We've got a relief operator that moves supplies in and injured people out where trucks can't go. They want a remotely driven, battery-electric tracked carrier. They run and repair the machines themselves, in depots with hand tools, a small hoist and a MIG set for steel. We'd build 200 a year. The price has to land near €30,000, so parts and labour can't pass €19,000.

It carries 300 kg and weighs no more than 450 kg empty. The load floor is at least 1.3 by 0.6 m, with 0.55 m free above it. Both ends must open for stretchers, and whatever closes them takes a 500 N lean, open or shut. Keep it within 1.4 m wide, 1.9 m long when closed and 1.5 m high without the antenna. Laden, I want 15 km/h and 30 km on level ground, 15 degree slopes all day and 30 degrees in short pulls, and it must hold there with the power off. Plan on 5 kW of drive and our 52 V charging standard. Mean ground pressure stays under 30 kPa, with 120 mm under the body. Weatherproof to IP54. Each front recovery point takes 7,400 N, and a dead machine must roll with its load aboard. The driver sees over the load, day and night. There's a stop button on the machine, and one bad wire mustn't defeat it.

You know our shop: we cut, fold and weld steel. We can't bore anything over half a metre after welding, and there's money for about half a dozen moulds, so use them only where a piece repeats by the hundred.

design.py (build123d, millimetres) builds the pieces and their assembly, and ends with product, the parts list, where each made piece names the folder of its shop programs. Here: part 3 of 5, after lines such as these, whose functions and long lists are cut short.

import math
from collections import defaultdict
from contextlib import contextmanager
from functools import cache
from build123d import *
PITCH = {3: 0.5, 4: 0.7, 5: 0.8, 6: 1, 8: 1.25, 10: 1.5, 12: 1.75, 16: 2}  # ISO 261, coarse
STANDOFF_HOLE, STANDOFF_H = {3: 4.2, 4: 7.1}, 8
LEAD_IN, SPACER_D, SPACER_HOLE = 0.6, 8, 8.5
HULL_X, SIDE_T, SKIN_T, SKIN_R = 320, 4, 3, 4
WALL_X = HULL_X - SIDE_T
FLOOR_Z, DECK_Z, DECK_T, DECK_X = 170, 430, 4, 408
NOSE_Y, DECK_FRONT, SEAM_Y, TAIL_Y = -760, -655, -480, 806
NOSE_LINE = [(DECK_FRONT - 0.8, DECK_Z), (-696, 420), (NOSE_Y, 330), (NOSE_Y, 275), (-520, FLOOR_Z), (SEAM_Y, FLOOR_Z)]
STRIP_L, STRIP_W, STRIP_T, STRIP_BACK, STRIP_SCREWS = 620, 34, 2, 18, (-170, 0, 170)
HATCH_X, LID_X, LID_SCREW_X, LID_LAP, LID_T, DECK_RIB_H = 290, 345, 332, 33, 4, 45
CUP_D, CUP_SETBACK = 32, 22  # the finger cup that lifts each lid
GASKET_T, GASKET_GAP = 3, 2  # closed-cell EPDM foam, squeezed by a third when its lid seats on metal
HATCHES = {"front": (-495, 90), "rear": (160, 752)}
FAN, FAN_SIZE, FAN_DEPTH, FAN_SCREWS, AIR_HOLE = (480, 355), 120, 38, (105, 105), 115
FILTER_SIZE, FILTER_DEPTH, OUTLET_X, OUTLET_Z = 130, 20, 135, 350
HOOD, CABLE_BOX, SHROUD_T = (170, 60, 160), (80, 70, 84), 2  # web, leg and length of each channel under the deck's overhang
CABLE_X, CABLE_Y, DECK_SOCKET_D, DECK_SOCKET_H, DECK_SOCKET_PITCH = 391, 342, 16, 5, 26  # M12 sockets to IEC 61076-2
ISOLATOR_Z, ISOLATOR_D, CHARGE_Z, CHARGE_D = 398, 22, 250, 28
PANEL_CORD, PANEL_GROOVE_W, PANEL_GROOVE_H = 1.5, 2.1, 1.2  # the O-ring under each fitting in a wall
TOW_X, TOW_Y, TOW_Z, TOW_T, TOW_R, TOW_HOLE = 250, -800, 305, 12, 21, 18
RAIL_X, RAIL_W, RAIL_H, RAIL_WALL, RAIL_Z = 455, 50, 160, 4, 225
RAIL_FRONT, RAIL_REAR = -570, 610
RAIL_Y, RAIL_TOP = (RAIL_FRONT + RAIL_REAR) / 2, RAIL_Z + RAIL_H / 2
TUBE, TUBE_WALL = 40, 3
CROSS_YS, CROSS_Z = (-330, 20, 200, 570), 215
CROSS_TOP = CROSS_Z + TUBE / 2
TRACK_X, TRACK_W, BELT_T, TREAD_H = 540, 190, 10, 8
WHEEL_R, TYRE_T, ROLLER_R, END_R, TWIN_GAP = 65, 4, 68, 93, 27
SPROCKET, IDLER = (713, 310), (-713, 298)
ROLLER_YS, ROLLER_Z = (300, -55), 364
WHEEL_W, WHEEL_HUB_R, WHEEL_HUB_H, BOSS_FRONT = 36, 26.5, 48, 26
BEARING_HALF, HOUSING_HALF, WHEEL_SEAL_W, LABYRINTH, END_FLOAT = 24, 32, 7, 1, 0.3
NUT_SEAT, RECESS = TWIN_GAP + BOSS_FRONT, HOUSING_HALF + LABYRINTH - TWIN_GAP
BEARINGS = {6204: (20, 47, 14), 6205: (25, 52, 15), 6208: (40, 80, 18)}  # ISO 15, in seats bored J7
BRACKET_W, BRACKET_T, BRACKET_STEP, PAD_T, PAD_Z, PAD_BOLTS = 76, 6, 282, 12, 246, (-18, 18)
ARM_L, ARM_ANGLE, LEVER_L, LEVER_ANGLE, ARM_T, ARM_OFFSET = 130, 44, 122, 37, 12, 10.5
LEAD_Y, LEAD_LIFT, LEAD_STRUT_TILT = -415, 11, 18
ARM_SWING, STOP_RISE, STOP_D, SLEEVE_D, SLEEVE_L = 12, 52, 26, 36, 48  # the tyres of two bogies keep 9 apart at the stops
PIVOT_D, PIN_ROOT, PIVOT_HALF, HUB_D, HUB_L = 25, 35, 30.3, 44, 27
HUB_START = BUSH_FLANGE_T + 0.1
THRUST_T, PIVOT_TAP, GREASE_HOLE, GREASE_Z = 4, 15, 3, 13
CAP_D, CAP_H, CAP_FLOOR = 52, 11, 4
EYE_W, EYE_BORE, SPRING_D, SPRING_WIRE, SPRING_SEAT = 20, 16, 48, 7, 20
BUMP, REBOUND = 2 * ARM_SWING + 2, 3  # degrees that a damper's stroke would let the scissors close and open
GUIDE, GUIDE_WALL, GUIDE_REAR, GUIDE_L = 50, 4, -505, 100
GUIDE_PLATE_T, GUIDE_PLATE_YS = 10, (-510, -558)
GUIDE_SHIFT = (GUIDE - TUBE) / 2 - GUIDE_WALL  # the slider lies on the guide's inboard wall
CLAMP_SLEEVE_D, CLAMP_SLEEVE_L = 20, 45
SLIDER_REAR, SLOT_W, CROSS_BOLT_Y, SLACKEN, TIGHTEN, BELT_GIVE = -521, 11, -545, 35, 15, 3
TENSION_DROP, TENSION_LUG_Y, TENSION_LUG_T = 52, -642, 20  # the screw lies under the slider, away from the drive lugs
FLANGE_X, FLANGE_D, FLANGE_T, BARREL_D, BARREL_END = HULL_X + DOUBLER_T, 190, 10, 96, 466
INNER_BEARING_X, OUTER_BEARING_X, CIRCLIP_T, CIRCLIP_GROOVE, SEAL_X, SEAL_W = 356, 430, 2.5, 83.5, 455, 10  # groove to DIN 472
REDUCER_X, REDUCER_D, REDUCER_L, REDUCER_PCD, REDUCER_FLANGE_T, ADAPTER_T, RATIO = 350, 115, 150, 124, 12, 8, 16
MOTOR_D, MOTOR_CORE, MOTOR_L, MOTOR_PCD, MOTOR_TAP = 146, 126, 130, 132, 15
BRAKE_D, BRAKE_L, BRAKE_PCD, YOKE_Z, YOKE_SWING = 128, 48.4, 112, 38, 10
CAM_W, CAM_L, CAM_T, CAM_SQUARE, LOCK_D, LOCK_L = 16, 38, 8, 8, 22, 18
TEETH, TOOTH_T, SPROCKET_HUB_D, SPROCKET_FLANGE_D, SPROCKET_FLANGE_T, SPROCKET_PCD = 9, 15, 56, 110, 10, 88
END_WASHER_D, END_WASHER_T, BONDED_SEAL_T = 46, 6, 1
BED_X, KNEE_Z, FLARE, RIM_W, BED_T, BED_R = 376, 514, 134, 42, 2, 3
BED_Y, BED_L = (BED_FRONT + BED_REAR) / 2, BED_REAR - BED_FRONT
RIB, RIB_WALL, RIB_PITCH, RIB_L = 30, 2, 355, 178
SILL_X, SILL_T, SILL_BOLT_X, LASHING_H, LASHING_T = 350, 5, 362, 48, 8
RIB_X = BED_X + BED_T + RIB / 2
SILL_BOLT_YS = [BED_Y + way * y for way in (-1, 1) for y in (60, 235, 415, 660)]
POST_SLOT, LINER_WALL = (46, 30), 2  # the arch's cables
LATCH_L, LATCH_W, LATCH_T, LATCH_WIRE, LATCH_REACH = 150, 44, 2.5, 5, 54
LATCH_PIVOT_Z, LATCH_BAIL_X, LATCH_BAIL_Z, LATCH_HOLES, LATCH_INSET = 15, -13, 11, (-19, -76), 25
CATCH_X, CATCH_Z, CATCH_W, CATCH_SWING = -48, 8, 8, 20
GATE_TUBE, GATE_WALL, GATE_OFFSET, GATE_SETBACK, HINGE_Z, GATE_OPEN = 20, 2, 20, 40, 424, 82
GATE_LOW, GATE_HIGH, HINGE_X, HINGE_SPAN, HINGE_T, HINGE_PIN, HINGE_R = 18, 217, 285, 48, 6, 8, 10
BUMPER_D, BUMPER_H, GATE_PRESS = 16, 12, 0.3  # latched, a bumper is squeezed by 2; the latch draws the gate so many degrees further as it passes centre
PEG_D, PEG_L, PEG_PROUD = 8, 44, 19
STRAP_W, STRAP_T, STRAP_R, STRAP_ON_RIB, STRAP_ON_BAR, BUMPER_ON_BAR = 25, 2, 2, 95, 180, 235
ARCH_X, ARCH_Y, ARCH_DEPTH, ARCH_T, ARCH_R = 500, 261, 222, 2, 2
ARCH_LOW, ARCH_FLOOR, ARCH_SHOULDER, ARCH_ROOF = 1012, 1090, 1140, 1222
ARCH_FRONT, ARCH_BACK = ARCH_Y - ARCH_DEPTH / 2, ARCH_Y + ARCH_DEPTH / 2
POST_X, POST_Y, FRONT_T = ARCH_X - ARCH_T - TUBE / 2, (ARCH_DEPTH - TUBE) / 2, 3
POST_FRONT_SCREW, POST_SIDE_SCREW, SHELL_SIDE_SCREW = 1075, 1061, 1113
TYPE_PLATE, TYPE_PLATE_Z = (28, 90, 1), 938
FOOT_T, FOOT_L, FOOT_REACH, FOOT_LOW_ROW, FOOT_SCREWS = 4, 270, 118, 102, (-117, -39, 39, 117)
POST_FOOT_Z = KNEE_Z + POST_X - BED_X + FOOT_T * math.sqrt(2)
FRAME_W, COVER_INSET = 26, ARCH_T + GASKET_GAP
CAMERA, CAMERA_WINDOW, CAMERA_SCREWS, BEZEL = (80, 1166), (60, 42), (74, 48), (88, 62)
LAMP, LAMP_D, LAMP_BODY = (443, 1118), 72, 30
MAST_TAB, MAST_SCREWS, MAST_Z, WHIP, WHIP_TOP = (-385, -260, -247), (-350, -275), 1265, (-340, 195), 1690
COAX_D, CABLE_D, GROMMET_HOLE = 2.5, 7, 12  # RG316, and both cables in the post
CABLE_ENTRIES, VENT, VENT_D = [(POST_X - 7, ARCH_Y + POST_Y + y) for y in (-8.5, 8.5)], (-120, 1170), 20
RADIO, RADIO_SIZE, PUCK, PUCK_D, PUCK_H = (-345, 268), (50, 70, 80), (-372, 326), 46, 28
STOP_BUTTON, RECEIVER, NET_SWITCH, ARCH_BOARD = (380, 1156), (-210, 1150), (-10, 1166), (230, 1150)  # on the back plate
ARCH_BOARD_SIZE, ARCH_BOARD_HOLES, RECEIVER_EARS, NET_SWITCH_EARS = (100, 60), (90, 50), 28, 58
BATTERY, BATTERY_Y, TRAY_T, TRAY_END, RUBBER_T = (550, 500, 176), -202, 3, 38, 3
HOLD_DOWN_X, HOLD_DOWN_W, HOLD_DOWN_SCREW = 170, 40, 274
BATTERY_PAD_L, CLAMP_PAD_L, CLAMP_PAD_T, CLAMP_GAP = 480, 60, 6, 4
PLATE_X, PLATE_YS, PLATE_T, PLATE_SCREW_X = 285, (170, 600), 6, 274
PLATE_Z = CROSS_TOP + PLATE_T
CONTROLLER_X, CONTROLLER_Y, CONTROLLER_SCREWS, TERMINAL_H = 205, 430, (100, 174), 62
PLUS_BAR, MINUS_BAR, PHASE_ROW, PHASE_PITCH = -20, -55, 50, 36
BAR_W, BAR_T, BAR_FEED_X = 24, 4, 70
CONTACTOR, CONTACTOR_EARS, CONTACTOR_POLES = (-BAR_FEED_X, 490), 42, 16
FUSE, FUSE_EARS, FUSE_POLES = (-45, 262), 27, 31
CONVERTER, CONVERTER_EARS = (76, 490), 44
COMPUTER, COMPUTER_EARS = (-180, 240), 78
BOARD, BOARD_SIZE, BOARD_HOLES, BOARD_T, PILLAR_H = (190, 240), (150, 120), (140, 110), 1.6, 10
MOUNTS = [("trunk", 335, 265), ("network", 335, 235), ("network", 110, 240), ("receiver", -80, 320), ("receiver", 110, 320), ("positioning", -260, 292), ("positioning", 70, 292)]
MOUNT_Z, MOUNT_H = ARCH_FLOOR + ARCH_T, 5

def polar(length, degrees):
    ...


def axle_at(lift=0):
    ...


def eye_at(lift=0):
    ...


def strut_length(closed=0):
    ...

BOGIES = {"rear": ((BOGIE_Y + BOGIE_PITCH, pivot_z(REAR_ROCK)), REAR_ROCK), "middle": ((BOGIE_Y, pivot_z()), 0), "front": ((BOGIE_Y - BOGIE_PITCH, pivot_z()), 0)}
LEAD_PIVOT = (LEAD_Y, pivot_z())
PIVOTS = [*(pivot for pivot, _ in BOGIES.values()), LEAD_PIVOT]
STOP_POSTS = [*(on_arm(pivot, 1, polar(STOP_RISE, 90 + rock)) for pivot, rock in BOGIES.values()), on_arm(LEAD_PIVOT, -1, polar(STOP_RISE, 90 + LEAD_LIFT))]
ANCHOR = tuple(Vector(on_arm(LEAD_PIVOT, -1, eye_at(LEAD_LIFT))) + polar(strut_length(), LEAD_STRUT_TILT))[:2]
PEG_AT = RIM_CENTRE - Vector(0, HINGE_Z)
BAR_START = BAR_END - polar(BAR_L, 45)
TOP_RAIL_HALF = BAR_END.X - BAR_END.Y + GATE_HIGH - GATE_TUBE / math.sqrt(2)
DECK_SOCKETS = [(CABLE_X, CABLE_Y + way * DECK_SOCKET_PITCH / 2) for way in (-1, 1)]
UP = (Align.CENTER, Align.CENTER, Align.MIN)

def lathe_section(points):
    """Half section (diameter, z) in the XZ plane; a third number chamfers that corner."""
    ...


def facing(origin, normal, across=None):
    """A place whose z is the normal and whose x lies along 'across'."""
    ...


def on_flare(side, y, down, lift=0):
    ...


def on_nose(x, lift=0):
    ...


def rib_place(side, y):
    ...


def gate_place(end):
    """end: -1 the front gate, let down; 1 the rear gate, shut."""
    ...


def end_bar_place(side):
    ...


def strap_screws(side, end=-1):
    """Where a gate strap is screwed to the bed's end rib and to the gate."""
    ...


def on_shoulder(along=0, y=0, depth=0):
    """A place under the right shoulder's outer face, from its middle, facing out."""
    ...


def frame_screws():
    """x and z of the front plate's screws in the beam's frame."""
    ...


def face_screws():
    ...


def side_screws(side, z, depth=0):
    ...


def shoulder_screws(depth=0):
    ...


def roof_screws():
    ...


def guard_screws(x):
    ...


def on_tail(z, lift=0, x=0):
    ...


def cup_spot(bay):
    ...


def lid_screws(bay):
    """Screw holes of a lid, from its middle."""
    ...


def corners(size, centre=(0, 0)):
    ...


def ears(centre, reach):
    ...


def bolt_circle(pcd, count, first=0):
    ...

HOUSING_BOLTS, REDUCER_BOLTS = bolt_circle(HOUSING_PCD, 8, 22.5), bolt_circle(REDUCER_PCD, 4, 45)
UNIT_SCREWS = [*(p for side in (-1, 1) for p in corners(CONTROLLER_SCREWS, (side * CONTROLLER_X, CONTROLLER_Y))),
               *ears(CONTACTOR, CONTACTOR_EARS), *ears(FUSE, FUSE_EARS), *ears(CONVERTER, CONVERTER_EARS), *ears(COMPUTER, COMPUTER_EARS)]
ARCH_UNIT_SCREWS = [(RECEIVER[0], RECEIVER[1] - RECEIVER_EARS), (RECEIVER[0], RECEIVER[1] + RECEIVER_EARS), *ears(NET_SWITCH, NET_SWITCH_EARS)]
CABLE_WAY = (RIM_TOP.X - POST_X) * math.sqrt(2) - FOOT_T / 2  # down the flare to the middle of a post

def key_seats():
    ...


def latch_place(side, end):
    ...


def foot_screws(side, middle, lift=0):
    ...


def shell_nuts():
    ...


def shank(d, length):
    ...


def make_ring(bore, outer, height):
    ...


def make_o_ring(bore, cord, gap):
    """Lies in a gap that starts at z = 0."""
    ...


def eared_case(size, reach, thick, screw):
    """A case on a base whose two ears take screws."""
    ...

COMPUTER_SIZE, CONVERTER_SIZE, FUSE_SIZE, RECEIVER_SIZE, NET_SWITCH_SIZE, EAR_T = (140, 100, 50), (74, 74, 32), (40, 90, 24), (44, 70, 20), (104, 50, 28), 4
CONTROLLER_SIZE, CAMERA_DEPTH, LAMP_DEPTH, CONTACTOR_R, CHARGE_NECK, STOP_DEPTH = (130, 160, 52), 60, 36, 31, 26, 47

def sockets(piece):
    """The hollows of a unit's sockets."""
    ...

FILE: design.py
@cache
def make_fuse():
    with BuildPart() as holder:
        add(eared_case(FUSE_SIZE, FUSE_EARS, EAR_T, 5))
        Box(22, 30, FUSE_SIZE[2] + 9, align=UP)
        with Locations((0, -FUSE_POLES, FUSE_SIZE[2]), (0, FUSE_POLES, FUSE_SIZE[2])):
            Hole(8 / 2, 18)
    return holder.part


@cache
def make_battery():
    with BuildPart() as pack:
        with BuildSketch():
            RectangleRounded(*BATTERY[:2], 10)
        extrude(amount=BATTERY[2])
        with Locations(*((side * (BATTERY[0] / 2 - 40), 0, BATTERY[2]) for side in (-1, 1))):  # sunk handles
            Box(50, 130, 60, mode=Mode.SUBTRACT)
            with Locations((0, 0, -8)):
                Cylinder(6, 130, rotation=(90, 0, 0))
        add(sockets("Battery"), mode=Mode.SUBTRACT)
    return pack.part


ISOLATOR_DEPTH, ISOLATOR_POLES = 46, 16


def make_panel_seal(thread):
    return make_o_ring(thread + 1, PANEL_CORD, PANEL_GROOVE_H)


def seal_groove(thread):
    return make_ring(thread + 1, thread + 1 + 2 * PANEL_GROOVE_W, PANEL_GROOVE_H)


@cache
def make_isolator():
    """z = 0 lies on the inside of the tail plate; the terminals are in its back."""
    with BuildPart() as switch:
        with BuildSketch():
            RectangleRounded(60, 44, 6)
        extrude(amount=-ISOLATOR_DEPTH)
        Cylinder(ISOLATOR_D / 2, 11, align=UP)
        add(Pos(Z=-PANEL_GROOVE_H) * seal_groove(ISOLATOR_D), mode=Mode.SUBTRACT)
        with Locations((0, 0, 11)):
            Hole(5.05, 20)
        with Locations(*((x, 0, -ISOLATOR_DEPTH) for x in (-ISOLATOR_POLES, ISOLATOR_POLES))):
            Hole(8 / 2, 18)
    return switch.part


@cache
def make_isolator_key():
    with BuildPart() as key:
        revolve(lathe_section([(0, -19), (10, -19), (10, 0.1), (26, 0.1), (26, 4), (0, 4)]), Axis.Z)
        with BuildSketch(Plane.XY.offset(4)):
            SlotOverall(50, 10)
        extrude(amount=12)
    return key.part


@cache
def make_panel_fitting(thread, neck, across, height, bore=0):
    """A round fitting that stands on a panel at z = 0, its threaded neck through the hole."""
    with BuildPart() as fitting:
        revolve(lathe_section([(bore, -neck), (thread, -neck, LEAD_IN), (thread, 0), (across, 0), (across, height, min(3, height / 4)), (bore, height)]), Axis.Z)
    return fitting.part


@cache
def make_sealed_fitting(thread, *sizes):
    with BuildPart() as fitting:
        add(make_panel_fitting(thread, *sizes))
        add(seal_groove(thread), mode=Mode.SUBTRACT)
    return fitting.part


@cache
def make_deck_socket():
    with BuildPart() as shell:
        add(make_sealed_fitting(DECK_SOCKET_D, 12, 23, DECK_SOCKET_H))
        with Locations((0, 0, DECK_SOCKET_H - 9)):
            add(make_ring(8.4, 12.2, 9), mode=Mode.SUBTRACT)
    return shell.part


@cache
def make_finger_cup():
    with BuildPart() as cup:
        add(make_sealed_fitting(CUP_D, 22, CUP_D + 12, 3))
        revolve(lathe_section([(0, -20), (CUP_D - 4, -20, 2), (CUP_D - 4, 0), (CUP_D - 10, 0, 1), (CUP_D - 10, 3), (0, 3)]), Axis.Z, mode=Mode.SUBTRACT)
    return cup.part


@cache
def make_stop_button():
    with BuildPart() as body:
        add(make_sealed_fitting(22, 14, 29.5, 11))
        with Locations((0, 0, -STOP_DEPTH)):
            Box(15, 15, STOP_DEPTH - 13, align=UP)
        with Locations((0, 0, 11)):
            Hole(7.05, 17)
    return body.part


@cache
def make_stop_head():
    with BuildPart() as head:
        revolve(lathe_section([(0, -1), (14, -1), (14, 20), (40, 20), (40, 30), (30, 37), (0, 39)]), Axis.Z)
    return head.part


@cache
def make_camera():
    """Its face lies on z = 0; a day lens and a thermal lens stand in the recess."""
    with BuildPart() as camera:
        with BuildSketch():
            RectangleRounded(BEZEL[0] - 4, BEZEL[1] - 5, 4)
        extrude(amount=-CAMERA_DEPTH)
        with BuildSketch():
            RectangleRounded(*CAMERA_WINDOW, 4)
        extrude(amount=-14, mode=Mode.SUBTRACT)
        for x, d in ((-13, 26), (16, 18)):
            with Locations((x, 0, -14)):
                Cylinder(d / 2, 11, align=UP)
            with Locations((x, 0, -3)):
                Hole(d / 2 - 2.5, 2)
        with GridLocations(*CAMERA_SCREWS, 2, 2):
            Hole(4 / 2, 10)
        extrude(round_the_window(PANEL_GROOVE_W), -PANEL_GROOVE_H, mode=Mode.SUBTRACT)
        add(sockets("Camera"), mode=Mode.SUBTRACT)
    return camera.part


def round_the_window(width):
    with BuildSketch() as band:
        for grow, mode in ((2.5 + width / 2, Mode.ADD), (2.5 - width / 2, Mode.SUBTRACT)):
            RectangleRounded(*(size + 2 * grow for size in CAMERA_WINDOW), 4 + grow, mode=mode)
    return band.sketch


@cache
def make_camera_seal():
    with BuildPart() as seal:
        extrude(round_the_window(1.4), PANEL_CORD)
    return seal.part


@cache
def make_lamp():
    with BuildPart() as lamp:
        revolve(lathe_section([(0, -LAMP_DEPTH), (LAMP_BODY, -LAMP_DEPTH, 1), (LAMP_BODY, 0), (LAMP_D, 0), (LAMP_D, 6, 2), (LAMP_D - 18, 6), (LAMP_D - 18, 2), (0, 2)]), Axis.Z)
        add([sockets("Lamp"), seal_groove(LAMP_BODY)], mode=Mode.SUBTRACT)
    return lamp.part


@cache
def make_lamp_lens():
    with BuildPart() as lens:
        with Locations((0, 0, 2)):
            Cylinder(LAMP_D / 2 - 9, 3, align=UP)
        with Locations((0, 0, 5)), PolarLocations(14, 4, 45):
            Cone(9, 5, 2, align=UP)
    return lens.part


@cache
def make_whip():
    top = WHIP_TOP - MAST_Z
    with BuildPart() as whip:
        revolve(lathe_section([(0, -11), (16, -11, LEAD_IN), (16, 0), (24, 0), (20, 56), (26, 60), (26, 66), (18, 70), (18, 96, 2), (11, 96), (10, top, 2), (0, top)]), Axis.Z)
    return whip.part


@cache
def make_link_radio():
    with BuildPart() as radio:
        with BuildSketch():
            RectangleRounded(*RADIO_SIZE[:2], 7)
        extrude(amount=RADIO_SIZE[2])
        fillet(radio.edges().group_by(Axis.Z)[-1], 4)
        revolve(shank(25, 12), Axis.Z)
        add(seal_groove(25), mode=Mode.SUBTRACT)
    return radio.part


@cache
def make_grommet(wall, cable):
    """Its membrane seals on the cable."""
    with BuildPart() as grommet:
        revolve(lathe_section([(cable + 1.5, -2), (15, -2, 1), (15, 0), (GROMMET_HOLE, 0), (GROMMET_HOLE, wall), (16, wall), (16, wall + 2, 1), (cable, wall + 2), (cable, wall + 1), (cable + 1.5, wall + 1)]), Axis.Z)
    return grommet.part


@cache
def make_slot_liner(slot, depth):
    """Edging that lines a cable slot; its lip lies under z = 0."""
    with BuildPart() as liner:
        for grow, start, height, mode in ((0, 0, depth, Mode.ADD), (6, 0, -1.5, Mode.ADD), (-2 * LINER_WALL, depth, -depth - 1.5, Mode.SUBTRACT)):
            with BuildSketch(Plane.XY.offset(start)):
                SlotOverall(slot[0] + grow, slot[1] + grow, rotation=90)
            extrude(amount=height, mode=mode)
    return liner.part


@cache
def make_tie_mount():
    with BuildPart() as tie_mount:
        Box(19, 19, 1.5, align=UP)
        Box(10, 6, MOUNT_H, align=UP)
        with Locations((0, 0, 1.5)):
            Box(5.5, 6, 2, align=UP, mode=Mode.SUBTRACT)
    return tie_mount.part


@cache
def make_receiver():
    with BuildPart() as receiver:
        add(eared_case(RECEIVER_SIZE, RECEIVER_EARS, EAR_T, 4))
        add(sockets("Receiver"), mode=Mode.SUBTRACT)
    return receiver.part


@cache
def make_network_switch():
    with BuildPart() as switch:
        add(eared_case(NET_SWITCH_SIZE, NET_SWITCH_EARS, EAR_T, 4))
        add(sockets("Network switch"), mode=Mode.SUBTRACT)
    return switch.part


# ---------------------------------------------------------------- where each copy goes, in the order of assembly

PLACES, BODIES, STEPS = defaultdict(list), defaultdict(list), [[]]
JOINS, JOINTS, STOPS, LOOPS, COUPLES, SPRINGS, SLINGS, BENDS, FOLLOWERS, DRIVES = ([] for _ in range(10))
SIDES, ENDS = {-1: "right", 1: "left"}, {-1: "front", 1: "rear"}
FROM_ABOVE, FROM_BELOW, FLIP = (0, 0, 1), (0, 0, -1), Rot(X=180)


def xyz(vector):
    return [round(v, 3) + 0.0 for v in vector]


def axis_of(place):
    return Plane(place).z_dir


def outboard(side, x, spot, across=(0, 1, 0)):
    """A place on that side whose z points away from the middle plane."""
    return facing((side * x, *spot), (side, 0, 0), across)


def fit(piece, *places, way=None, travel=60, path=None, body="hull", **joins):
    """Puts copies in one step, from along their own z unless a way is given. A keyword such as weld= names what they are joined to."""
    copies = []
    for place in places:
        PLACES[piece].append(place)
        copies.append(f"{piece}-{len(PLACES[piece])}")
    BODIES[body] += copies
    JOINS.extend([copy, other, kind] for kind, others in joins.items() for other in ([others] if isinstance(others, str) else others) for copy in copies)
    if way == "with":
        STEPS[-1][-1]["put"] += copies
    elif path:
        STEPS[-1].append({"put": list(copies), "path": path})
    elif isinstance(way, str):
        STEPS[-1].append({"put": list(copies), "in_place": way})
    else:
        STEPS[-1].append({"put": list(copies), "from": xyz(way or axis_of(places[0])), "travel": travel} if STEPS[-1] else {"put": list(copies)})
    return copies[0] if len(copies) == 1 else copies


@contextmanager
def bench(name, way=None, travel=150, path=None):
    """What is fitted inside is built aside, then put on as one."""
    STEPS.append([])
    yield
    steps = STEPS.pop()
    move = {"path": path} if path else {"from": xyz(way), "travel": travel} if way else {}
    STEPS[-1] += [{"group": name, "steps": steps}, {"put": ["@" + name], **move}]


def joint(name, on, at, axis=(1, 0, 0), kind="hinge", **more):
    """A joint and the body that it moves share their name."""
    JOINTS.append({"name": name, "type": kind, "on": on, "moves": name, "at": xyz(at), "axis": [round(v, 6) + 0.0 for v in axis], **more})


def stop(name, at, *between):
    STOPS.append({"joint": name, "at": at, "between": list(between)})


def fit_sealed(piece, d, seat, wall, inner=None, body="hull", **nut_way):
    """A fitting on its O-ring, and its nut behind the wall. 'inner' is a second part of the same unit."""
    with bench(f"{piece.lower()} {len(PLACES[piece]) + 1}", axis_of(seat), 60):
        parts = [fit(piece, seat), *([fit(inner, seat, way="with", body=body)] if inner else [])]
        fit(f"Panel seal M{d}", seat, way=-axis_of(seat))
    fit(f"{piece} nut", seat * Pos(Z=-wall) * FLIP, **nut_way)
    return parts


def weld_hull():
    """MIG welded in a jig, then coated. Gives the copies that later steps fasten to."""
    named = {}
    belly = fit("Belly", Pos())
    nose = fit("Nose", Pos(), way=(0, -1, 0), weld=belly)
    fit("Clinch nut M6", *(on_nose(x, -SKIN_T) * FLIP for x in STRIP_SCREWS), travel=20, press=nose)
    fit("Tow gusset", *(Plane.YZ.offset(side * TOW_X).location for side in SIDES), way=(0, 1, 0), travel=120, weld=nose)
    walls = {side: fit(f"{SIDES[side].title()} hull side", Plane.YZ.offset(side * (HULL_X - SIDE_T / 2) - SIDE_T / 2).location, way=(side, 0, 0), weld=[belly, nose]) for side in SIDES}
    members = [fit("Rear cross member" if y > HATCHES["rear"][0] else "Front cross member", Pos(0, y, CROSS_Z), way=(1, 0, 0), travel=800, weld=list(walls.values())) for y in CROSS_YS]
    with bench("battery tray", FROM_ABOVE, 300):
        named["tray"] = fit("Battery tray", Pos(0, BATTERY_Y, CROSS_TOP), weld=members[:2])
        fit("Clinch nut M6", *(Pos(*p, CROSS_TOP) * FLIP for p in corners((2 * HOLD_DOWN_X, 2 * HOLD_DOWN_SCREW), (0, BATTERY_Y))), press=named["tray"])
    rib = fit("Deck rib", facing((0, (HATCHES["front"][1] + HATCHES["rear"][0]) / 2, DECK_Z - DECK_T), (0, -1, 0), (1, 0, 0)), way=FROM_ABOVE, weld=list(walls.values()))
    deck = fit("Deck", Pos(Z=DECK_Z - DECK_T), weld=[belly, nose, rib, *walls.values()])
    fit("Weld nut M8", *(Pos(side * SILL_BOLT_X, y, DECK_Z - DECK_T) * FLIP for side in SIDES for y in SILL_BOLT_YS), travel=20, weld=deck)
    trough = facing((HULL_X, CABLE_Y, DECK_Z - DECK_T), (-1, 0, 0), FROM_BELOW)
    box = fit("Cable box", trough, way=FROM_BELOW, travel=20, weld=[deck, walls[1]])
    fit("Cable box end", trough * Pos(Z=-CABLE_BOX[2] - SHROUD_T), way=(1, 0, 0), travel=20, weld=[box, deck])
    fit("Tow lug", *(outboard(1, side * TOW_X - TOW_T / 2, (TOW_Y, TOW_Z)) for side in SIDES), way=(0, -1, 0), weld=nose)
    for end, plate in ((-1, nose), (1, belly)):
        lugs = [outboard(1, side * HINGE_X + k * (HINGE_SPAN + HINGE_T) / 2 - HINGE_T / 2, (gate_place(end).position.Y, HINGE_Z)) for side in SIDES for k in (-1, 1)]
        fit(f"{ENDS[end].title()} hinge lug", *lugs, way=(0, end, 0), weld=plate)
    for side in SIDES:
        out = (side, 0, 0)
        fit("Doubler", outboard(side, HULL_X, SPROCKET), weld=walls[side])
        fit("Inlet hood", Pos(side * HULL_X, FAN[0], DECK_Z - DECK_T) * Rot(Z=90 - 90 * side), path=[[0, 0, -10], [side * 100, 0, 0]], weld=[deck, walls[side]])
        rail = fit("Rail", Pos(side * (RAIL_X - RAIL_W / 2), RAIL_Y, RAIL_Z), way=out, weld=members)
        for y, member in zip(CROSS_YS, members):
            fit("Rail gusset", facing((0, y + (TUBE + SIDE_T + side * SIDE_T) / 2, 0), (0, -side, 0), out), way=FROM_BELOW, travel=160, weld=[member, rail])
        for end, y in ((-1, RAIL_FRONT), (1, RAIL_REAR)):
            fit("Rail cap", facing((side * (RAIL_X - RAIL_W / 2), y, RAIL_Z), (0, end, 0), (-end, 0, 0)), travel=10, weld=rail)
        fit("Pivot pin", *(outboard(side, TRACK_X, pivot) for pivot in PIVOTS), weld=rail)
        named["posts", side] = fit("Stop post", *(outboard(side, TRACK_X, post) for post in STOP_POSTS), weld=rail)
        fit("Roller pad", *(outboard(side, RAIL_X, (y, PAD_Z)) for y in ROLLER_YS), weld=rail)
        plate = fit("Anchor plate", outboard(side, RAIL_X, ANCHOR, (0, side, 0)), weld=rail)
        fit("Anchor post", outboard(side, RAIL_X, ANCHOR), weld=plate)
        plates = [fit(f"{name} guide plate", facing((side * TRACK_X, y - GUIDE_PLATE_T / 2, IDLER[1]), (0, -side, 0), out), way=(side, 0, 1), weld=rail) for name, y in zip(("Rear", "Front"), GUIDE_PLATE_YS)]
        guide = fit("Guide", facing((side * (TRACK_X + GUIDE_SHIFT), GUIDE_REAR, IDLER[1]), (0, -1, 0), out), travel=120, weld=plates)
        fit("Weld nut", outboard(side, TRACK_X + GUIDE_SHIFT - GUIDE / 2, (CROSS_BOLT_Y, IDLER[1])) * FLIP, way=FROM_ABOVE, weld=guide)
    return named

def fit_axle(place, bearing, housing, fixed, turning):
    """A live axle in two sealed bearings, each behind a lip seal with grease between. The first bearing goes in on the axle."""
    seat, name = Pos(Z=BEARING_HALF - BEARINGS[bearing][2]), "Wheel" if bearing == 6204 else "Idler"
    axle = fit(f"{name} axle", place, travel=110, body=turning)
    for end in (place, place * FLIP):
        fit(f"{name} bearing outer", end * seat, travel=70, body=fixed)
        fit(f"{name} bearing inner", end * seat, way="with", body=turning, press=axle)
        fit(f"{name} seal", end * Pos(Z=HOUSING_HALF - WHEEL_SEAL_W), body=fixed, press=housing)


def fit_wheel(piece, bush, seat, body, way=None, travel=60, **joins):
    """A wheel as it leaves its moulds. Gives the copy that the belt runs on."""
    with bench(f"{piece.lower()} {len(PLACES[piece]) + 1}", way or axis_of(seat), travel):
        runner = fit(piece, seat, body=body, overmould=fit(f"{bush} bush", seat, body=body, **joins))
        if piece == "Road wheel":
            runner = fit("Tyre", seat, body=body, overmould=runner)
    return runner


def fit_twin(place, piece, side, body):
    """Two wheels clamped on an axle; the belt turns them."""
    size = "Idler" if piece == "Idler wheel" else "Wheel"
    for end in (place, place * FLIP):
        seat = end * Pos(Z=TWIN_GAP)
        runner = fit_wheel(piece, size, seat, body)
        fit(f"{size} nut", end * Pos(Z=NUT_SEAT), body=body)
        if piece == "Road wheel":
            fit("Hub plug", seat * Pos(Z=WHEEL_HUB_H), body=body, press=f"{piece}-{len(PLACES[piece])}")
    COUPLES.append({"follows": body, "drive": f"{SIDES[side]} sprocket", "between": [runner, f"Sprocket wheel-{2 + side}"], "belt": numbered("Track", side)})


def numbered(piece, side):
    return f"{piece}-{1 if side < 0 else 2}"


def arm_place(side, pivot, way, lift):
    return facing((side * TRACK_X, *pivot), (way, 0, 0), (0, way, 0)) * Rot(Z=lift)


def fit_arm(side, place, body, number):
    axle, wheel = place * Pos(axle_at()), f"{SIDES[side]} wheel {number}"
    with bench(f"{SIDES[side]} arm {number}", axis_of(place)):
        plate = fit("Arm plate", place * Pos(Z=ARM_OFFSET), body=body)
        hub = fit("Arm hub", place * Pos(Z=HUB_START), body=body, weld=plate)
        housing = fit("Wheel housing", axle, body=body, weld=plate)
        for seat in (Pos(Z=HUB_START) * FLIP, Pos(Z=HUB_START + HUB_L)):
            fit("Pivot bush", place * seat, body=body, press=hub)
        fit("Pivot seal", place * Pos(Z=HUB_START + HUB_L), travel=20, body=body)
        fit_axle(axle, 6204, housing, body, wheel)
        fit_twin(axle, "Road wheel", side, wheel)
    joint(wheel, body, axle.position)
    return plate


def fit_strut(name, base, tip, base_body, tip_body, screw_ways):
    """A coil-over damper from one eye to the other."""
    way = (tip - base).normalized()
    cylinder, rod = f"{name} damper", f"{name} damper rod"
    with bench(f"{name} strut", FROM_ABOVE, 80):
        parts = fit("Damper body", facing(base, way, (1, 0, 0)), body=cylinder), fit("Damper rod", facing(tip, -way, (1, 0, 0)), way="with", body=rod)
        spring = fit("Damper spring", facing(tip - way * SPRING_SEAT, -way, (1, 0, 0)), way="with", body=rod)
    for eye, body, out in zip((tip, base), (tip_body, base_body), screw_ways):
        centre = facing(eye, (out, 0, 0))
        fit("Eye sleeve", centre * Pos(Z=-ARM_OFFSET), body=body)
        fit("Eye bolt", centre * Pos(Z=ARM_OFFSET), body=body)
        fit("Lock nut M10", centre * Pos(Z=-ARM_OFFSET - ARM_T) * FLIP, travel=20, body=body)
    stroke = [round(strut_length(angle) - strut_length(), 2) for angle in (BUMP, -REBOUND)]
    joint(cylinder, base_body, base)
    joint(rod, cylinder, tip, way, "slide", range=stroke)
    for at in stroke:
        stop(rod, at, *parts)
    LOOPS.append({"between": [rod, tip_body], "at": xyz(tip), "axis": [1, 0, 0]})
    SPRINGS.append({"copy": spring, "from": [rod, xyz(tip - way * SPRING_SEAT)], "to": [cylinder, xyz(base + way * SPRING_SEAT)]})
    return parts


def fit_suspension(side, posts):
    """Each arm ends its swing on the bump sleeve, whether the bogie rocks or its scissors close; the dampers still have stroke left then."""
    out, hand = (side, 0, 0), SIDES[side]
    sleeves = [fit("Bump sleeve", outboard(side, TRACK_X, spot), press=post) for spot, post in zip(STOP_POSTS, posts)]
    fit("Thrust washer", *(outboard(side, TRACK_X - PIVOT_HALF - THRUST_T, pivot) for pivot in PIVOTS), travel=80)
    for k, (where, (pivot, rock)) in enumerate(BOGIES.items()):
        bogie, scissor = f"{hand} {where} bogie", f"{hand} {where} scissor"
        trailing, leading = arm_place(side, pivot, 1, rock), arm_place(side, pivot, -1, -rock)
        joint(bogie, "hull", trailing.position, range=[-ARM_SWING, ARM_SWING], holds_by="load")
        joint(scissor, bogie, leading.position, (-1, 0, 0), range=[-REBOUND, 2 * ARM_SWING], after={bogie: ARM_SWING}, holds_by="load")
        with bench(bogie, out, 200):
            plates = [fit_arm(side, trailing, bogie, 2 * k + 1)]
            fit("Middle pivot seal", leading * Pos(Z=-HUB_START), travel=20, body=bogie)
            plates.append(fit_arm(side, leading, scissor, 2 * k + 2))
            damper = fit_strut(f"{hand} {where}", (trailing * Pos(eye_at())).position, (leading * Pos(eye_at())).position, bogie, scissor, (1, -1))
        stop(bogie, ARM_SWING, plates[0], sleeves[k])
        stop(bogie, -ARM_SWING, plates[1], sleeves[k])
        stop(scissor, 2 * ARM_SWING, plates[1], sleeves[k])
        stop(scissor, -REBOUND, *damper)
    arm, place = f"{hand} leading arm", arm_place(side, LEAD_PIVOT, -1, LEAD_LIFT)
    joint(arm, "hull", place.position, (-1, 0, 0), range=[-REBOUND, ARM_SWING], holds_by="load")
    with bench(arm, out, 200):
        stop(arm, ARM_SWING, fit_arm(side, place, arm, 7), sleeves[-1])
        fit("Pivot seal", place * Pos(Z=HUB_START) * FLIP, travel=20, body=arm)
        fit("Pivot spacer", place * FLIP)
        fit_strut(f"{hand} leading", Vector(side * TRACK_X, *ANCHOR), (place * Pos(eye_at())).position, "hull", arm, (1,))
    fit("Eye sleeve", outboard(side, TRACK_X - ARM_OFFSET, ANCHOR))
    fit("Anchor bolt", outboard(side, TRACK_X + ARM_OFFSET, ANCHOR))
    fit("Pivot cap", *(outboard(side, TRACK_X + PIVOT_HALF, pivot) for pivot in PIVOTS))
    fit("Grease bolt", *(outboard(side, TRACK_X + PIVOT_HALF + CAP_FLOOR, pivot) for pivot in PIVOTS))


def fit_rollers(side):
    for k, y in enumerate(ROLLER_YS):
        roller, place = f"{SIDES[side]} roller {k + 1}", outboard(side, TRACK_X, (y, ROLLER_Z))
        joint(roller, "hull", place.position)
        with bench(roller, (side, 0, 0), 200):
            bracket = fit("Roller bracket", Pos(place.position) * Rot(Z=90 - 90 * side))
            fit_axle(place, 6204, fit("Wheel housing", place, weld=bracket), "hull", roller)
            fit_twin(place, "Return roller", side, roller)
        fit("Bolt M10x16", *(outboard(side, RAIL_X + PAD_T + BRACKET_T, (y + offset, PAD_Z)) for offset in PAD_BOLTS))


def fit_idler(side):
    """Ease the lock nut and the clamp bolt, turn the screw until 50 N press the front top span down by 10 (about 900 N of tension), and tighten them again."""
    idler, slide, screw, lock, clamp = (f"{SIDES[side]} {name}" for name in ("idler", "tensioner", "tension screw", "tension lock", "slider clamp"))
    place, ear, eased = outboard(side, TRACK_X, IDLER), GUIDE_PLATE_YS[1], {lock: 90, clamp: 90}
    wall = outboard(side, TRACK_X - TUBE / 2, (CROSS_BOLT_Y, IDLER[1]))

    def on_screw(y, way):
        return facing((side * TRACK_X, y, IDLER[1] - TENSION_DROP), (0, way, 0), (way, 0, 0))

    with bench(idler, (0, -1, 0), 250):
        slider = fit("Slider", place, body=slide)
        housing = fit("Idler housing", place, way=(0, -1, 0), body=slide, weld=slider)
        lug = fit("Tension lug", on_screw(TENSION_LUG_Y, -1), way=FROM_BELOW, body=slide, weld=slider)
        fit_axle(place, 6205, housing, slide, idler)
        fit_twin(place, "Idler wheel", side, idler)
    sleeve = fit("Clamp sleeve", wall * Pos(Z=TUBE_WALL))
    fit("Bolt M10x60", wall * Pos(Z=TUBE_WALL + CLAMP_SLEEVE_L), travel=80, body=clamp)
    nut = fit("Lock nut M16", on_screw(ear - GUIDE_PLATE_T, -1), way=(side, 0, 0), body=lock)
    spindle = fit("Tension screw", on_screw(ear, 1), travel=124, body=screw)
    joint(screw, "hull", on_screw(ear, 1).position, (0, 1, 0), range=[-SLACKEN * 360 / PITCH[16], BELT_GIVE * 360 / PITCH[16]], after=eased, holds_by=[nut, numbered("Front guide plate", side)])
    # Nut and bolt can be run right off; their ranges are the quarter turn that frees the slider
    joint(lock, screw, on_screw(ear, 1).position, (0, -1, 0), "screw", pitch=PITCH[16], range=[0, eased[lock]])
    joint(clamp, "hull", wall.position, (side, 0, 0), "screw", pitch=PITCH[10], range=[0, eased[clamp]])
    # The slot allows TIGHTEN, for a belt that has stretched; the range ends where the new belt is taut
    joint(slide, "hull", place.position, (0, -1, 0), "slide", range=[-SLACKEN, BELT_GIVE], after=eased, holds_by=[sleeve, slider])
    joint(idler, slide, place.position)
    COUPLES.append({"follows": slide, "drive": screw, "ratio": PITCH[16] / 360, "between": [lug, spindle]})
    stop(slide, -SLACKEN, slider, sleeve)
    stop(slide, BELT_GIVE, f"Idler wheel-{2 + side}", numbered("Track", side))


def fit_drive(side):
    """Housing, reducer, motor and brake are piloted into one another on the bench, and slide into the hull as one cartridge."""
    hand, out, inward = SIDES[side], (side, 0, 0), (-side, 0, 0)
    sprocket, rotor, release = f"{hand} sprocket", f"{hand} rotor", f"{hand} brake yoke"

    def at(x):
        return outboard(side, x, SPROCKET)

    motor = outboard(side, REDUCER_X - REDUCER_L, SPROCKET, (0, -1, 0))
    brake = motor * Pos(Z=-MOTOR_L) * FLIP
    joint(sprocket, "hull", at(TRACK_X).position)
    joint(rotor, "hull", motor.position)
    joint(release, "hull", (brake * Pos(Z=YOKE_Z)).position, (0, 0, -side), range=[0, YOKE_SWING])
    with bench(f"{hand} drive", out, 450):
        housing = fit("Drive housing", at(FLANGE_X))
        axle = fit("Drive shaft", at(TRACK_X), travel=220, body=sprocket)
        for x, way in ((INNER_BEARING_X, inward), (OUTER_BEARING_X, out)):
            fit("Output bearing outer", at(x), way=way, travel=180)
            fit("Output bearing inner", at(x), way="with", body=sprocket, press=axle)
        fit("Circlip", at(OUTER_BEARING_X + BEARINGS[6208][2] + 0.05), travel=160, snap=housing)
        fit("Shaft seal", at(SEAL_X), travel=160, press=housing)
        fit("Flange seal", at(FLANGE_X), way=inward, travel=80)
        with bench(f"{hand} gear motor", inward, 80):
            fit("Reducer case", at(REDUCER_X))
            output = fit("Reducer output", at(REDUCER_X), way="with", body=sprocket)
            sun = fit("Reducer input", motor * Pos(Z=4.5), way="with", body=rotor)
            case = fit("Motor case", motor, way=inward)
            shaft = fit("Motor rotor", motor, way="with", body=rotor)
            fit("Cap screw M8x20", *(motor * Pos(*p, ADAPTER_T) for p in bolt_circle(MOTOR_PCD, 4)), travel=30)
            fit("Brake body", brake)
            fit("Brake disc", brake * Pos(Z=0.1), way="with", body=rotor)
            yoke = fit("Brake yoke", brake * Pos(Z=YOKE_Z), way="with", body=release)
            fit("Cap screw M6x60", *(brake * Pos(*p, BRAKE_L) for p in bolt_circle(BRAKE_PCD, 3)), travel=80)
        for piece, lift in (("Bonded seal", 0), ("Cap screw M8x20", BONDED_SEAL_T)):
            fit(piece, *(at(REDUCER_X + FLANGE_T + lift) * Pos(*p) for p in REDUCER_BOLTS), travel=30)
    fit("Bolt M8x20", *(at(FLANGE_X + FLANGE_T) * Pos(*p) for p in HOUSING_BOLTS), travel=30)
    fit_wheel("Sprocket wheel", "Sprocket", at(TRACK_X - TWIN_GAP) * FLIP, sprocket, way=out, travel=140, press=axle)
    for seat in key_seats():
        fit("Key", at(TRACK_X) * seat, travel=8, body=sprocket)
    with bench(f"{hand} sprocket hub", out, 100):
        fit("Sprocket hub", at(TRACK_X), body=sprocket, press=axle)
        for k, face in enumerate((at(TRACK_X), at(TRACK_X) * FLIP)):
            fit("Tooth plate", face * Pos(Z=SPROCKET_FLANGE_T / 2), body=sprocket)
            fit("Bolt M10x25", *(face * Pos(*p, SPROCKET_FLANGE_T / 2 + TOOTH_T) for p in bolt_circle(SPROCKET_PCD, 6)[k::2]), body=sprocket)
    fit_wheel("Sprocket wheel", "Sprocket", at(TRACK_X + TWIN_GAP), sprocket, press=axle)
    fit("End washer", at(TRACK_X + NUT_SEAT), body=sprocket)
    fit("Bolt M10x20", at(TRACK_X + NUT_SEAT + END_WASHER_T), body=sprocket)
    COUPLES.append({"follows": rotor, "drive": sprocket, "ratio": RATIO, "between": [sun, output], "unit": True})
    FOLLOWERS.append({"joint": release, "between": [yoke, "Release cam-1"], "toward": -1})
    # 10 N m (65 A) and 20 N m (140 A) at the motor, 16:1, 94 %. Laden, level ground asks 39 N m, a skid turn 130, a 17 degree slope 147 and one of 30 degrees 220.
    # Full torque holds to 5.5 km/h; above that the field is weakened, and 450 rpm on nine lugs a turn is 16.6 km/h with 50 N m.
    DRIVES.append({"joint": sprocket, "by": [case, shaft], "rated": 150, "peak": 300, "speed": 2700, "brake": True})


def fit_bed_side(side):
    with bench(f"{SIDES[side]} bed side", FROM_ABOVE):
        sill = fit("Bed sill", Pos(Z=DECK_Z + SILL_T / 2) * Rot(Y=90 - 90 * side))
        frame, stations = [sill], [BED_Y + k * RIB_PITCH for k in range(-2, 3)]
        for y in stations:
            leg = fit("Rib leg", facing((side * RIB_X, y, DECK_Z + SILL_T), FROM_ABOVE, (side, 0, 0)), weld=sill)
            frame += [leg, fit("Flare rib" if y in stations[1:-1] else "Strap rib", rib_place(side, y), weld=leg)]
        skin = fit(f"{SIDES[side].title()} bed skin", Pos(), way=(-side, 0, 1.5), weld=frame)  # stitch welds
        fit("Lashing eye", *(facing((side * BED_X, y, DECK_Z + SILL_T), (0, side, 0), (-side, 0, 0)) for y in stations), way=(-side, 0, 1), weld=[sill, skin])
    fit("Bolt M8x20", *(Pos(side * SILL_BOLT_X, y, DECK_Z + SILL_T) for y in SILL_BOLT_YS), travel=30)


def end_rib(side, end):
    return f"Strap rib-{2 + side + (end > 0)}"


def latches(end, angle):
    """Both latches of a gate with their levers at that angle and their bails level."""
    return {f"{hand} {ENDS[end]} {part}": angle for hand in SIDES.values() for part in ("latch", "bail")}


def catches(end, angle):
    return {f"{hand} {ENDS[end]} catch": angle for hand in SIDES.values()}


def fit_strap_screw(seat, body):
    """The screw clamps a bush, on which the webbing swivels under a large washer."""
    fit("Spacer bush", seat, travel=12, body=body)
    fit("Large washer", seat * Pos(Z=STRAP_T), travel=12, body=body)
    fit("Button screw M5x12", seat * Pos(Z=STRAP_T + 1), travel=25, body=body)


def fit_gate(end):
    gate, place, pressed = f"{ENDS[end]} gate", gate_place(end), -GATE_PRESS - GATE_OPEN * (end < 0)
    for side in SIDES:
        fit("Rivet nut M5", strap_screws(side, end)[0], crimp=end_rib(side, end))
        if end > 0:
            fit_strap_screw(strap_screws(side, end)[0], "hull")
    with bench(gate, (0, end, 0.6), 60):
        low = fit("Gate low rail", place * facing((-BED_X, GATE_LOW, GATE_OFFSET), (1, 0, 0), (0, 1, 0)), body=gate)
        bars = fit("Gate bar", *(place * facing((k * HINGE_X, GATE_LOW + GATE_TUBE / 2, GATE_OFFSET), (0, 1, 0), (1, 0, 0)) for k in (-1, 0, 1)), body=gate, weld=low)
        top = fit("Gate top rail", place * facing((-TOP_RAIL_HALF, GATE_HIGH, GATE_OFFSET), (1, 0, 0), (0, 1, 0)), way=Plane(place).y_dir, body=gate, weld=bars)
        fit("Gate lug", *(place * outboard(1, way * (HINGE_X - (HINGE_SPAN - HINGE_T) / 2 + 1), (0, 0)) for way in (-1, 1)), way=-axis_of(place), body=gate, weld=low)
        end_bars = {}
        for side in SIDES:
            way = side * end
            end_bars[side] = fit("Gate end bar", place * end_bar_place(way), body=gate, weld=[low, top])
            fit("Catch peg", place * facing((way * PEG_AT.X, PEG_AT.Y, GATE_OFFSET), (way, 1, 0)) * Pos(Z=PEG_PROUD - PEG_L), body=gate, weld=end_bars[side])
        for side, bar in end_bars.items():
            spot = BAR_START + polar(BUMPER_ON_BAR, 45)
            BENDS.append([fit("Gate bumper", place * Pos(side * end * spot.X, spot.Y, GATE_OFFSET + GATE_TUBE / 2), body=gate, glue=bar), end_rib(side, end)])
            fit("Rivet nut M5", strap_screws(side, end)[1], body=gate, crimp=bar)
            if end > 0:
                fit_strap_screw(strap_screws(side, end)[1], gate)
    for side in SIDES:
        hang = (0, NOSE_LINE[2][0] - NOSE_LINE[1][0], NOSE_LINE[2][1] - NOSE_LINE[1][1]) if end < 0 else FROM_BELOW
        pin = outboard(side, HINGE_X, (place.position.Y, HINGE_Z), hang)
        name = f"{SIDES[side]} {ENDS[end]} hinge pin"
        fit("Pin retainer", pin, way=hang, travel=20, body=name, clamp=fit("Hinge pin", pin, travel=90, body=name))
        joint(name, "hull", pin.position, slack=True)
    joint(gate, "hull", place.position, (-end, 0, 0), range=[pressed, GATE_OPEN * (end > 0)], holds_by="hand", after=catches(end, CATCH_SWING) | latches(end, 90))
    stop(gate, pressed, *BENDS[-1])
    for side, hand in SIDES.items():
        on_rib, on_gate = strap_screws(side, end)
        strap = fit(f"{hand.title()} {ENDS[end]} strap", Pos(on_rib.position), way=(0, -1, 1) if end < 0 else "threaded")
        SLINGS.append([strap, "hull", gate])
        if end < 0:
            fit_strap_screw(on_rib, "hull")
            fit_strap_screw(on_gate, gate)
    for side in SIDES:
        latch = latch_place(side, end)
        lever, bail, catch = (f"{SIDES[side]} {ENDS[end]} {part}" for part in ("latch", "bail", "catch"))
        base = fit("Latch base", latch)
        fit("Latch lever", latch, way="with", body=lever)
        fit("Latch bail", latch, way="with", body=bail)
        hook = fit("Latch catch", latch * Pos(CATCH_X, 0, CATCH_Z), way="with", body=catch)
        fit("Button screw M6x16", *(latch * Pos(x, 0, LATCH_T) for x in LATCH_HOLES))
        fit("Lock nut M6", *(latch * Pos(x, 0, -BED_T) * FLIP for x in LATCH_HOLES), path=[xyz(axis_of(latch) * -24), [side * 200, 0, -70]])
        joint(catch, "hull", PLACES["Latch catch"][-1].position, Plane(latch).y_dir, range=[0, CATCH_SWING], holds_by=[base, hook])
        joint(lever, "hull", (latch * Pos(Z=LATCH_PIVOT_Z)).position, Plane(latch).y_dir, range=[0, 90], holds_by="hand", after={catch: CATCH_SWING, bail: 90})
        joint(bail, lever, (latch * Pos(LATCH_BAIL_X, 0, LATCH_BAIL_Z)).position, -Plane(latch).y_dir, range=[0, 90], holds_by="hand", **({"after": {gate: pressed}} if end > 0 else {}))


def fit_shackles():
    for side, hand in SIDES.items():
        shackle, centre = f"{hand} shackle", (side * TOW_X, TOW_Y, TOW_Z)
        fit("Shackle bow", facing(centre, (0, -1, 0), (1, 0, 0)), body=shackle)
        fit("Shackle pin", facing(centre, (1, 0, 0), FROM_ABOVE), travel=70, body=shackle)
        joint(shackle, "hull", centre, slack=True)


def on_arch_back(spot, lift=0):
    """A place on the inside of the arch's back plate."""
    return facing((spot[0], ARCH_BACK - lift, spot[1]), (0, -1, 0), (1, 0, 0))


def on_arch_front(spot, lift=0):
    return on_arch_back(spot, ARCH_DEPTH + FRONT_T + lift)


STANDOFF_LIFT, HATCH_Z = STANDOFF_H - ARCH_T, ARCH_ROOF + GASKET_GAP + SKIN_T


def fit_arch_frame():
    """Back, floor, shell and frame are seam welded into a box that is open only at its two gaskets."""
    with bench("arch weldment", FROM_ABOVE):
        back = fit("Arch back", on_arch_back((0, 0), -ARCH_T))
        fit("Standoff M3", *(on_arch_back(p, -ARCH_T) for p in corners(ARCH_BOARD_HOLES, ARCH_BOARD)), press=back)
        fit("Standoff M4", *(on_arch_back(p, -ARCH_T) for p in ARCH_UNIT_SCREWS), press=back)
        floor = fit("Arch floor", Pos(Z=ARCH_FLOOR), way=(0, -1, 0), weld=back)
        shell = fit("Arch shell", Pos(), way=(0, -1, 0), travel=260, weld=[back, floor])
        frame = fit("Arch frame", on_arch_back((0, 0), ARCH_DEPTH - COVER_INSET), weld=[floor, shell])
        posts = {}
        for side in SIDES:
            posts[side] = [fit("Arch post", facing((side * POST_X, ARCH_Y + y, POST_FOOT_Z), FROM_ABOVE, (side, 0, 0)), way=(side, 0, 0), weld=[floor, plate]) for y, plate in ((POST_Y, back), (-POST_Y, frame))]
            fit("Arch foot", Pos(Y=ARCH_Y) * Rot(Z=90 - 90 * side), way=FROM_BELOW, weld=posts[side])
        for (side, (rear, front)), spot in zip(posts.items(), face_screws()[-2:]):
            for seat, post in zip((on_arch_back(spot, ARCH_DEPTH), *side_screws(side, POST_SIDE_SCREW, ARCH_T)), (front, front, rear)):
                fit("Rivet nut M5", seat, crimp=post)
        fit("Sealed nut M5", *(on_arch_back(p, ARCH_DEPTH - GASKET_GAP) for p in frame_screws()), crimp=frame)
        for seats in shell_nuts():
            fit("Sealed nut M5", *seats, crimp=shell)
        fit("Type plate", outboard(-1, ARCH_X - ARCH_T, (ARCH_Y - POST_Y, TYPE_PLATE_Z)), glue=posts[-1][1])
    for side in SIDES:
        for row in foot_screws(side, ARCH_Y):
            fit("Button screw M6x16", *(seat * Pos(Z=FOOT_T) for seat in row), travel=20)
            fit("Lock nut M6", *(seat * Pos(Z=-BED_T) * FLIP for seat in row), path=[xyz(axis_of(row[0]) * -14), [side * 200, 0, -70]])


def equip_arch():
    fit("Tie mount", *(Pos(x, y, MOUNT_Z) for _, x, y in MOUNTS), travel=30, glue="Arch floor-1")
    fit("Cable grommet", *(Pos(*p, ARCH_FLOOR) for p in CABLE_ENTRIES), travel=12, snap="Arch floor-1")
    liner = on_flare(1, ARCH_Y + POST_Y, CABLE_WAY, -BED_T)
    fit("Post slot liner", liner, way=-axis_of(liner), travel=20, glue="Left bed skin-1")
    fit("Receiver", on_arch_back(RECEIVER, STANDOFF_LIFT) * Rot(Z=90), travel=260)
    fit("Network switch", on_arch_back(NET_SWITCH, STANDOFF_LIFT), travel=260)
    fit("Button screw M4x10", *(on_arch_back(p, STANDOFF_LIFT + EAR_T) for p in ARCH_UNIT_SCREWS))
    fit("Arch board", on_arch_back(ARCH_BOARD, STANDOFF_LIFT), travel=260)
    fit("Cap screw M3x6", *(on_arch_back(p, STANDOFF_LIFT + BOARD_T) for p in corners(ARCH_BOARD_HOLES, ARCH_BOARD)))
    button = on_arch_back(STOP_BUTTON, -ARCH_T) * FLIP
    joint("stop button", "hull", button.position, (0, -1, 0), "slide", range=[0, 5], holds_by=fit_sealed("Stop button", 22, button, ARCH_T, "Stop head", "stop button"))
    fit_sealed("Vent", VENT_D, on_arch_back(VENT, -ARCH_T) * FLIP, ARCH_T)
    with bench("cable guard", path=[[31, 0, 0], [1, 0, -12], [0, 600, 0]]):
        guard = fit("Cable guard", Pos())
        fit("Clinch nut M5", *guard_screws(BED_X + BED_T + SHROUD_T), press=guard)
    fit("Button screw M5x8", *(seat * FLIP for seat in guard_screws(BED_X)))
    fit("Roof gasket", Pos(Z=ARCH_ROOF), glue="Arch shell-1")
    with bench("roof hatch", FROM_ABOVE):
        hatch = fit("Roof hatch", Pos(Z=HATCH_Z - SKIN_T))
        for piece, d, spot in (("Link radio", 25, RADIO), ("Positioning receiver", 12, PUCK)):
            fit_sealed(piece, d, Pos(*spot, HATCH_Z), SKIN_T)
        fit("Grommet", Pos(*WHIP, HATCH_Z - SKIN_T), snap=hatch)
    fit("Button screw M5x16", *(Pos(*p, HATCH_Z) for p in roof_screws()))
    fit("Front gasket", on_arch_back((0, 0), ARCH_DEPTH - GASKET_GAP), glue="Arch frame-1")
    with bench("arch front", (0, -1, 0)):
        fit("Arch front", on_arch_front((0, 0), -FRONT_T))
        with bench("camera", (0, 1, 0), 60):
            fit("Camera", on_arch_front(CAMERA, -FRONT_T))
            fit("Camera seal", on_arch_front(CAMERA, -FRONT_T - PANEL_GROOVE_H))
        fit("Camera bezel", on_arch_front(CAMERA))
        fit("Button screw M4x10", *(on_arch_front(p, ARCH_T) for p in corners(CAMERA_SCREWS, CAMERA)))
        fit_sealed("Lamp", LAMP_BODY, on_arch_front(LAMP), FRONT_T, "Lamp lens")
    with bench("whip", (0, -1, 0)):
        fit("Whip bracket", Pos())
        fit("Whip", Pos(*WHIP, MAST_Z))
        fit("Whip nut", Pos(*WHIP, MAST_Z - SKIN_T) * FLIP)
    fit("Button screw M5x16", *(on_arch_front(p, SKIN_T * (p[0] in MAST_SCREWS)) for p in face_screws()))
    for side in SIDES:
        fit("Side cover", outboard(side, ARCH_X - ARCH_T, (ARCH_Y, 0), (0, side, 0)))
        fit("Button screw M5x16", *side_screws(side, POST_SIDE_SCREW), *side_screws(side, SHELL_SIDE_SCREW))
    fit("Shoulder cover", on_shoulder(depth=ARCH_T))
    fit("Button screw M5x16", *shoulder_screws())


BAR_Z, BATTERY_Z = PLATE_Z + TERMINAL_H, CROSS_TOP + TRAY_T + RUBBER_T
PHASE_POSTS = {side: [(side * CONTROLLER_X + k * PHASE_PITCH, CONTROLLER_Y + PHASE_ROW, BAR_Z) for k in (-1, 0, 1)] for side in SIDES}
FUSE_POSTS = [(FUSE[0], FUSE[1] + k * FUSE_POLES, PLATE_Z + FUSE_SIZE[2]) for k in (-1, 1)]
ISOLATOR_POSTS = [(k * ISOLATOR_POLES, TAIL_Y - SKIN_T - ISOLATOR_DEPTH, ISOLATOR_Z) for k in (-1, 1)]
CONTACTOR_POST = (CONTACTOR[0], CONTACTOR[1] + CONTACTOR_POLES, BAR_Z + BAR_T)
MINUS_POSTS = [(k * BAR_FEED_X, CONTROLLER_Y + MINUS_BAR, BAR_Z + BAR_T) for k in (-1, 1)]


def fit_tail_panel():
    """A 13 spanner on the release spindle frees both brakes, so that a dead vehicle can be pushed, or towed at walking pace. It can't be driven until the spindle is turned back."""
    with bench("isolator body", path=[[0, -80, 0], [0, 0, 200]]):
        body = fit("Isolator", on_tail(ISOLATOR_Z, -SKIN_T))
        fit(f"Panel seal M{ISOLATOR_D}", on_tail(ISOLATOR_Z, -SKIN_T) * FLIP, way=(0, 1, 0), travel=20)
    fit("Isolator nut", on_tail(ISOLATOR_Z))
    fit("Bolt M8x16", *(facing(p, (0, -1, 0)) for p in ISOLATOR_POSTS))
    key = fit("Isolator key", on_tail(ISOLATOR_Z, 8), body="isolator")
    joint("isolator", "hull", on_tail(ISOLATOR_Z).position, (0, 1, 0), range=[0, 90], holds_by=[body, key])
    fit_sealed("Charge socket", CHARGE_D, on_tail(CHARGE_Z), SKIN_T)
    lock = on_tail(SPROCKET[1])
    fit_sealed("Release lock", LOCK_D, lock, SKIN_T, "Release spindle", "brake release")
    for piece, depth in (("Release cam", 0), ("Large washer", CAM_T), ("Button screw M5x12", CAM_T + 1)):
        fit(piece, lock * Pos(Z=-LOCK_L - depth) * FLIP, travel=25, body="brake release")
    joint("brake release", "hull", lock.position, (0, 1, 0), range=[0, 90], holds_by=["Release cam-1", "Brake yoke-1"])
    for x in (-OUTLET_X, OUTLET_X):
        fit("Air filter", on_tail(OUTLET_Z, x=x))
        fit("Button screw M4x10", *(on_tail(OUTLET_Z, -SKIN_T, x) * Pos(*p) * FLIP for p in corners(FAN_SCREWS)), travel=20)


def fit_fan(side):
    """It draws through a filter under the hood, and keeps the tub a little above the pressure outside."""
    seat = outboard(side, HULL_X, FAN, (0, side, 0))
    fan = seat * Pos(Z=-SIDE_T) * FLIP
    fit("Air filter", seat, way=FROM_BELOW, travel=280)
    fit("Fan", fan, path=[[side * (HATCH_X - WALL_X - 2), 0, 0], [0, 0, 200]])
    fit("Cap screw M4x50", *(fan * Pos(*p, FAN_DEPTH) for p in corners(FAN_SCREWS)))


def fit_electrics():
    """Terminal bolts have captive conical washers, which aren't drawn."""
    for k, y in enumerate(CROSS_YS[2:], 1):
        fit("Rivet nut M6", *(Pos(*p, CROSS_TOP) for p in ears((0, y), PLATE_SCREW_X)), crimp=f"Rear cross member-{k}")
    with bench("equipment plate", FROM_ABOVE, 300):
        fit("Equipment plate", Pos(Z=CROSS_TOP))
        fit("Motor controller", *(Pos(side * CONTROLLER_X, CONTROLLER_Y, PLATE_Z) for side in SIDES))
        for piece, spot in (("Contactor", CONTACTOR), ("Main fuse", FUSE), ("Converter", CONVERTER), ("Computer", COMPUTER)):
            fit(piece, Pos(*spot, PLATE_Z))
        fit("Button screw M5x10", *(Pos(*p, PLATE_Z + EAR_T) for p in UNIT_SCREWS))
        fit("Pillar", *(Pos(*p, PLATE_Z) for p in corners(BOARD_HOLES, BOARD)))
        fit("Control board", Pos(*BOARD, PLATE_Z + PILLAR_H))
        fit("Cap screw M3x6", *(Pos(*p, PLATE_Z + PILLAR_H + BOARD_T) for p in corners(BOARD_HOLES, BOARD)))
        fit("Busbar", *(Pos(0, CONTROLLER_Y + y, BAR_Z) for y in (PLUS_BAR, MINUS_BAR)))
        fit("Bolt M6x12", *(Pos(side * CONTROLLER_X, CONTROLLER_Y + y, BAR_Z + BAR_T) for side in SIDES for y in (PLUS_BAR, MINUS_BAR)))
        feed = (-BAR_FEED_X, CONTROLLER_Y + PLUS_BAR)
        fit("Link bar", Pos(*feed, BAR_Z + BAR_T))
        fit("Bolt M8x16", Pos(*feed, BAR_Z + 2 * BAR_T), Pos(CONTACTOR[0], CONTACTOR[1] - CONTACTOR_POLES, BAR_Z + 2 * BAR_T), *(Pos(p) for p in (*MINUS_POSTS, *FUSE_POSTS, CONTACTOR_POST)))
        fit("Flange nut M8", *(Pos(*p[:2], BAR_Z) * FLIP for p in (feed, *MINUS_POSTS)), travel=20)
        fit("Bolt M6x12", *(Pos(p) for posts in PHASE_POSTS.values() for p in posts))
    fit("Button screw M6x20", *(Pos(*p, PLATE_Z) for y in CROSS_YS[2:] for p in ears((0, y), PLATE_SCREW_X)), travel=30)


def fit_battery(tray):
    fit("Battery pad", *(Pos(side * HOLD_DOWN_X, BATTERY_Y, BATTERY_Z - RUBBER_T) for side in SIDES), travel=250, glue=tray)
    fit("Battery", Pos(0, BATTERY_Y, BATTERY_Z), travel=250)
    for side in SIDES:
        with bench(f"{SIDES[side]} battery clamp", FROM_ABOVE, 250):
            clamp = fit("Battery clamp", Pos(side * HOLD_DOWN_X, BATTERY_Y, CROSS_TOP + TRAY_T))
            pads = [Pos(side * HOLD_DOWN_X, BATTERY_Y + end * (BATTERY_PAD_L - CLAMP_PAD_L) / 2, BATTERY_Z + BATTERY[2] + CLAMP_GAP) * FLIP for end in ENDS]
            fit("Clamp pad", *pads, glue=clamp)
    fit("Button screw M6x12", *(Pos(*p, CROSS_TOP + 2 * TRAY_T) for p in corners((2 * HOLD_DOWN_X, 2 * HOLD_DOWN_SCREW), (0, BATTERY_Y))))


def close_deck():
    for bay, (front, rear) in HATCHES.items():
        middle = Pos(0, (front + rear) / 2, DECK_Z)
        fit("Lid nut", *(middle * Pos(*p) for p in lid_screws(bay)), crimp="Deck-1")
        fit(f"{bay.title()} lid gasket", middle, glue="Deck-1")
        with bench(f"{bay} lid", FROM_ABOVE):
            fit(f"{bay.title()} lid", middle * Pos(Z=GASKET_GAP))
            fit_sealed("Finger cup", CUP_D, middle * Pos(*cup_spot(bay), GASKET_GAP + LID_T), LID_T)
        fit("Button screw M6x20", *(middle * Pos(*p, GASKET_GAP + LID_T) for p in lid_screws(bay)))
    fit("Nose strip", on_nose(0))
    fit("Button screw M6x12", *(on_nose(x, STRIP_T) for x in STRIP_SCREWS))

def lay_out():
    with bench("hull weldment"):
        hull = weld_hull()
    fit_tail_panel()
    for piece, spot in zip(("Trunk socket", "Network socket"), DECK_SOCKETS):
        fit_sealed(piece, DECK_SOCKET_D, Pos(*spot, DECK_Z), DECK_T, path=[[0, 0, -25], [-120, 0, 0]])
    for side in SIDES:
        fit_drive(side)
        fit_idler(side)
        fit_rollers(side)
        fit_suspension(side, hull["posts", side])
        fit("Track", Plane.YZ.offset(side * TRACK_X).location, way="wound")  # an endless belt, worked on with the idler drawn back and its outer wheel off
    fit_electrics()
    for side in SIDES:
        fit_fan(side)
    fit_battery(hull["tray"])
    for side in SIDES:
        fit_bed_side(side)
    fit_arch_frame()
    equip_arch()
    close_deck()
    for end in ENDS:
        fit_gate(end)
    fit_shackles()
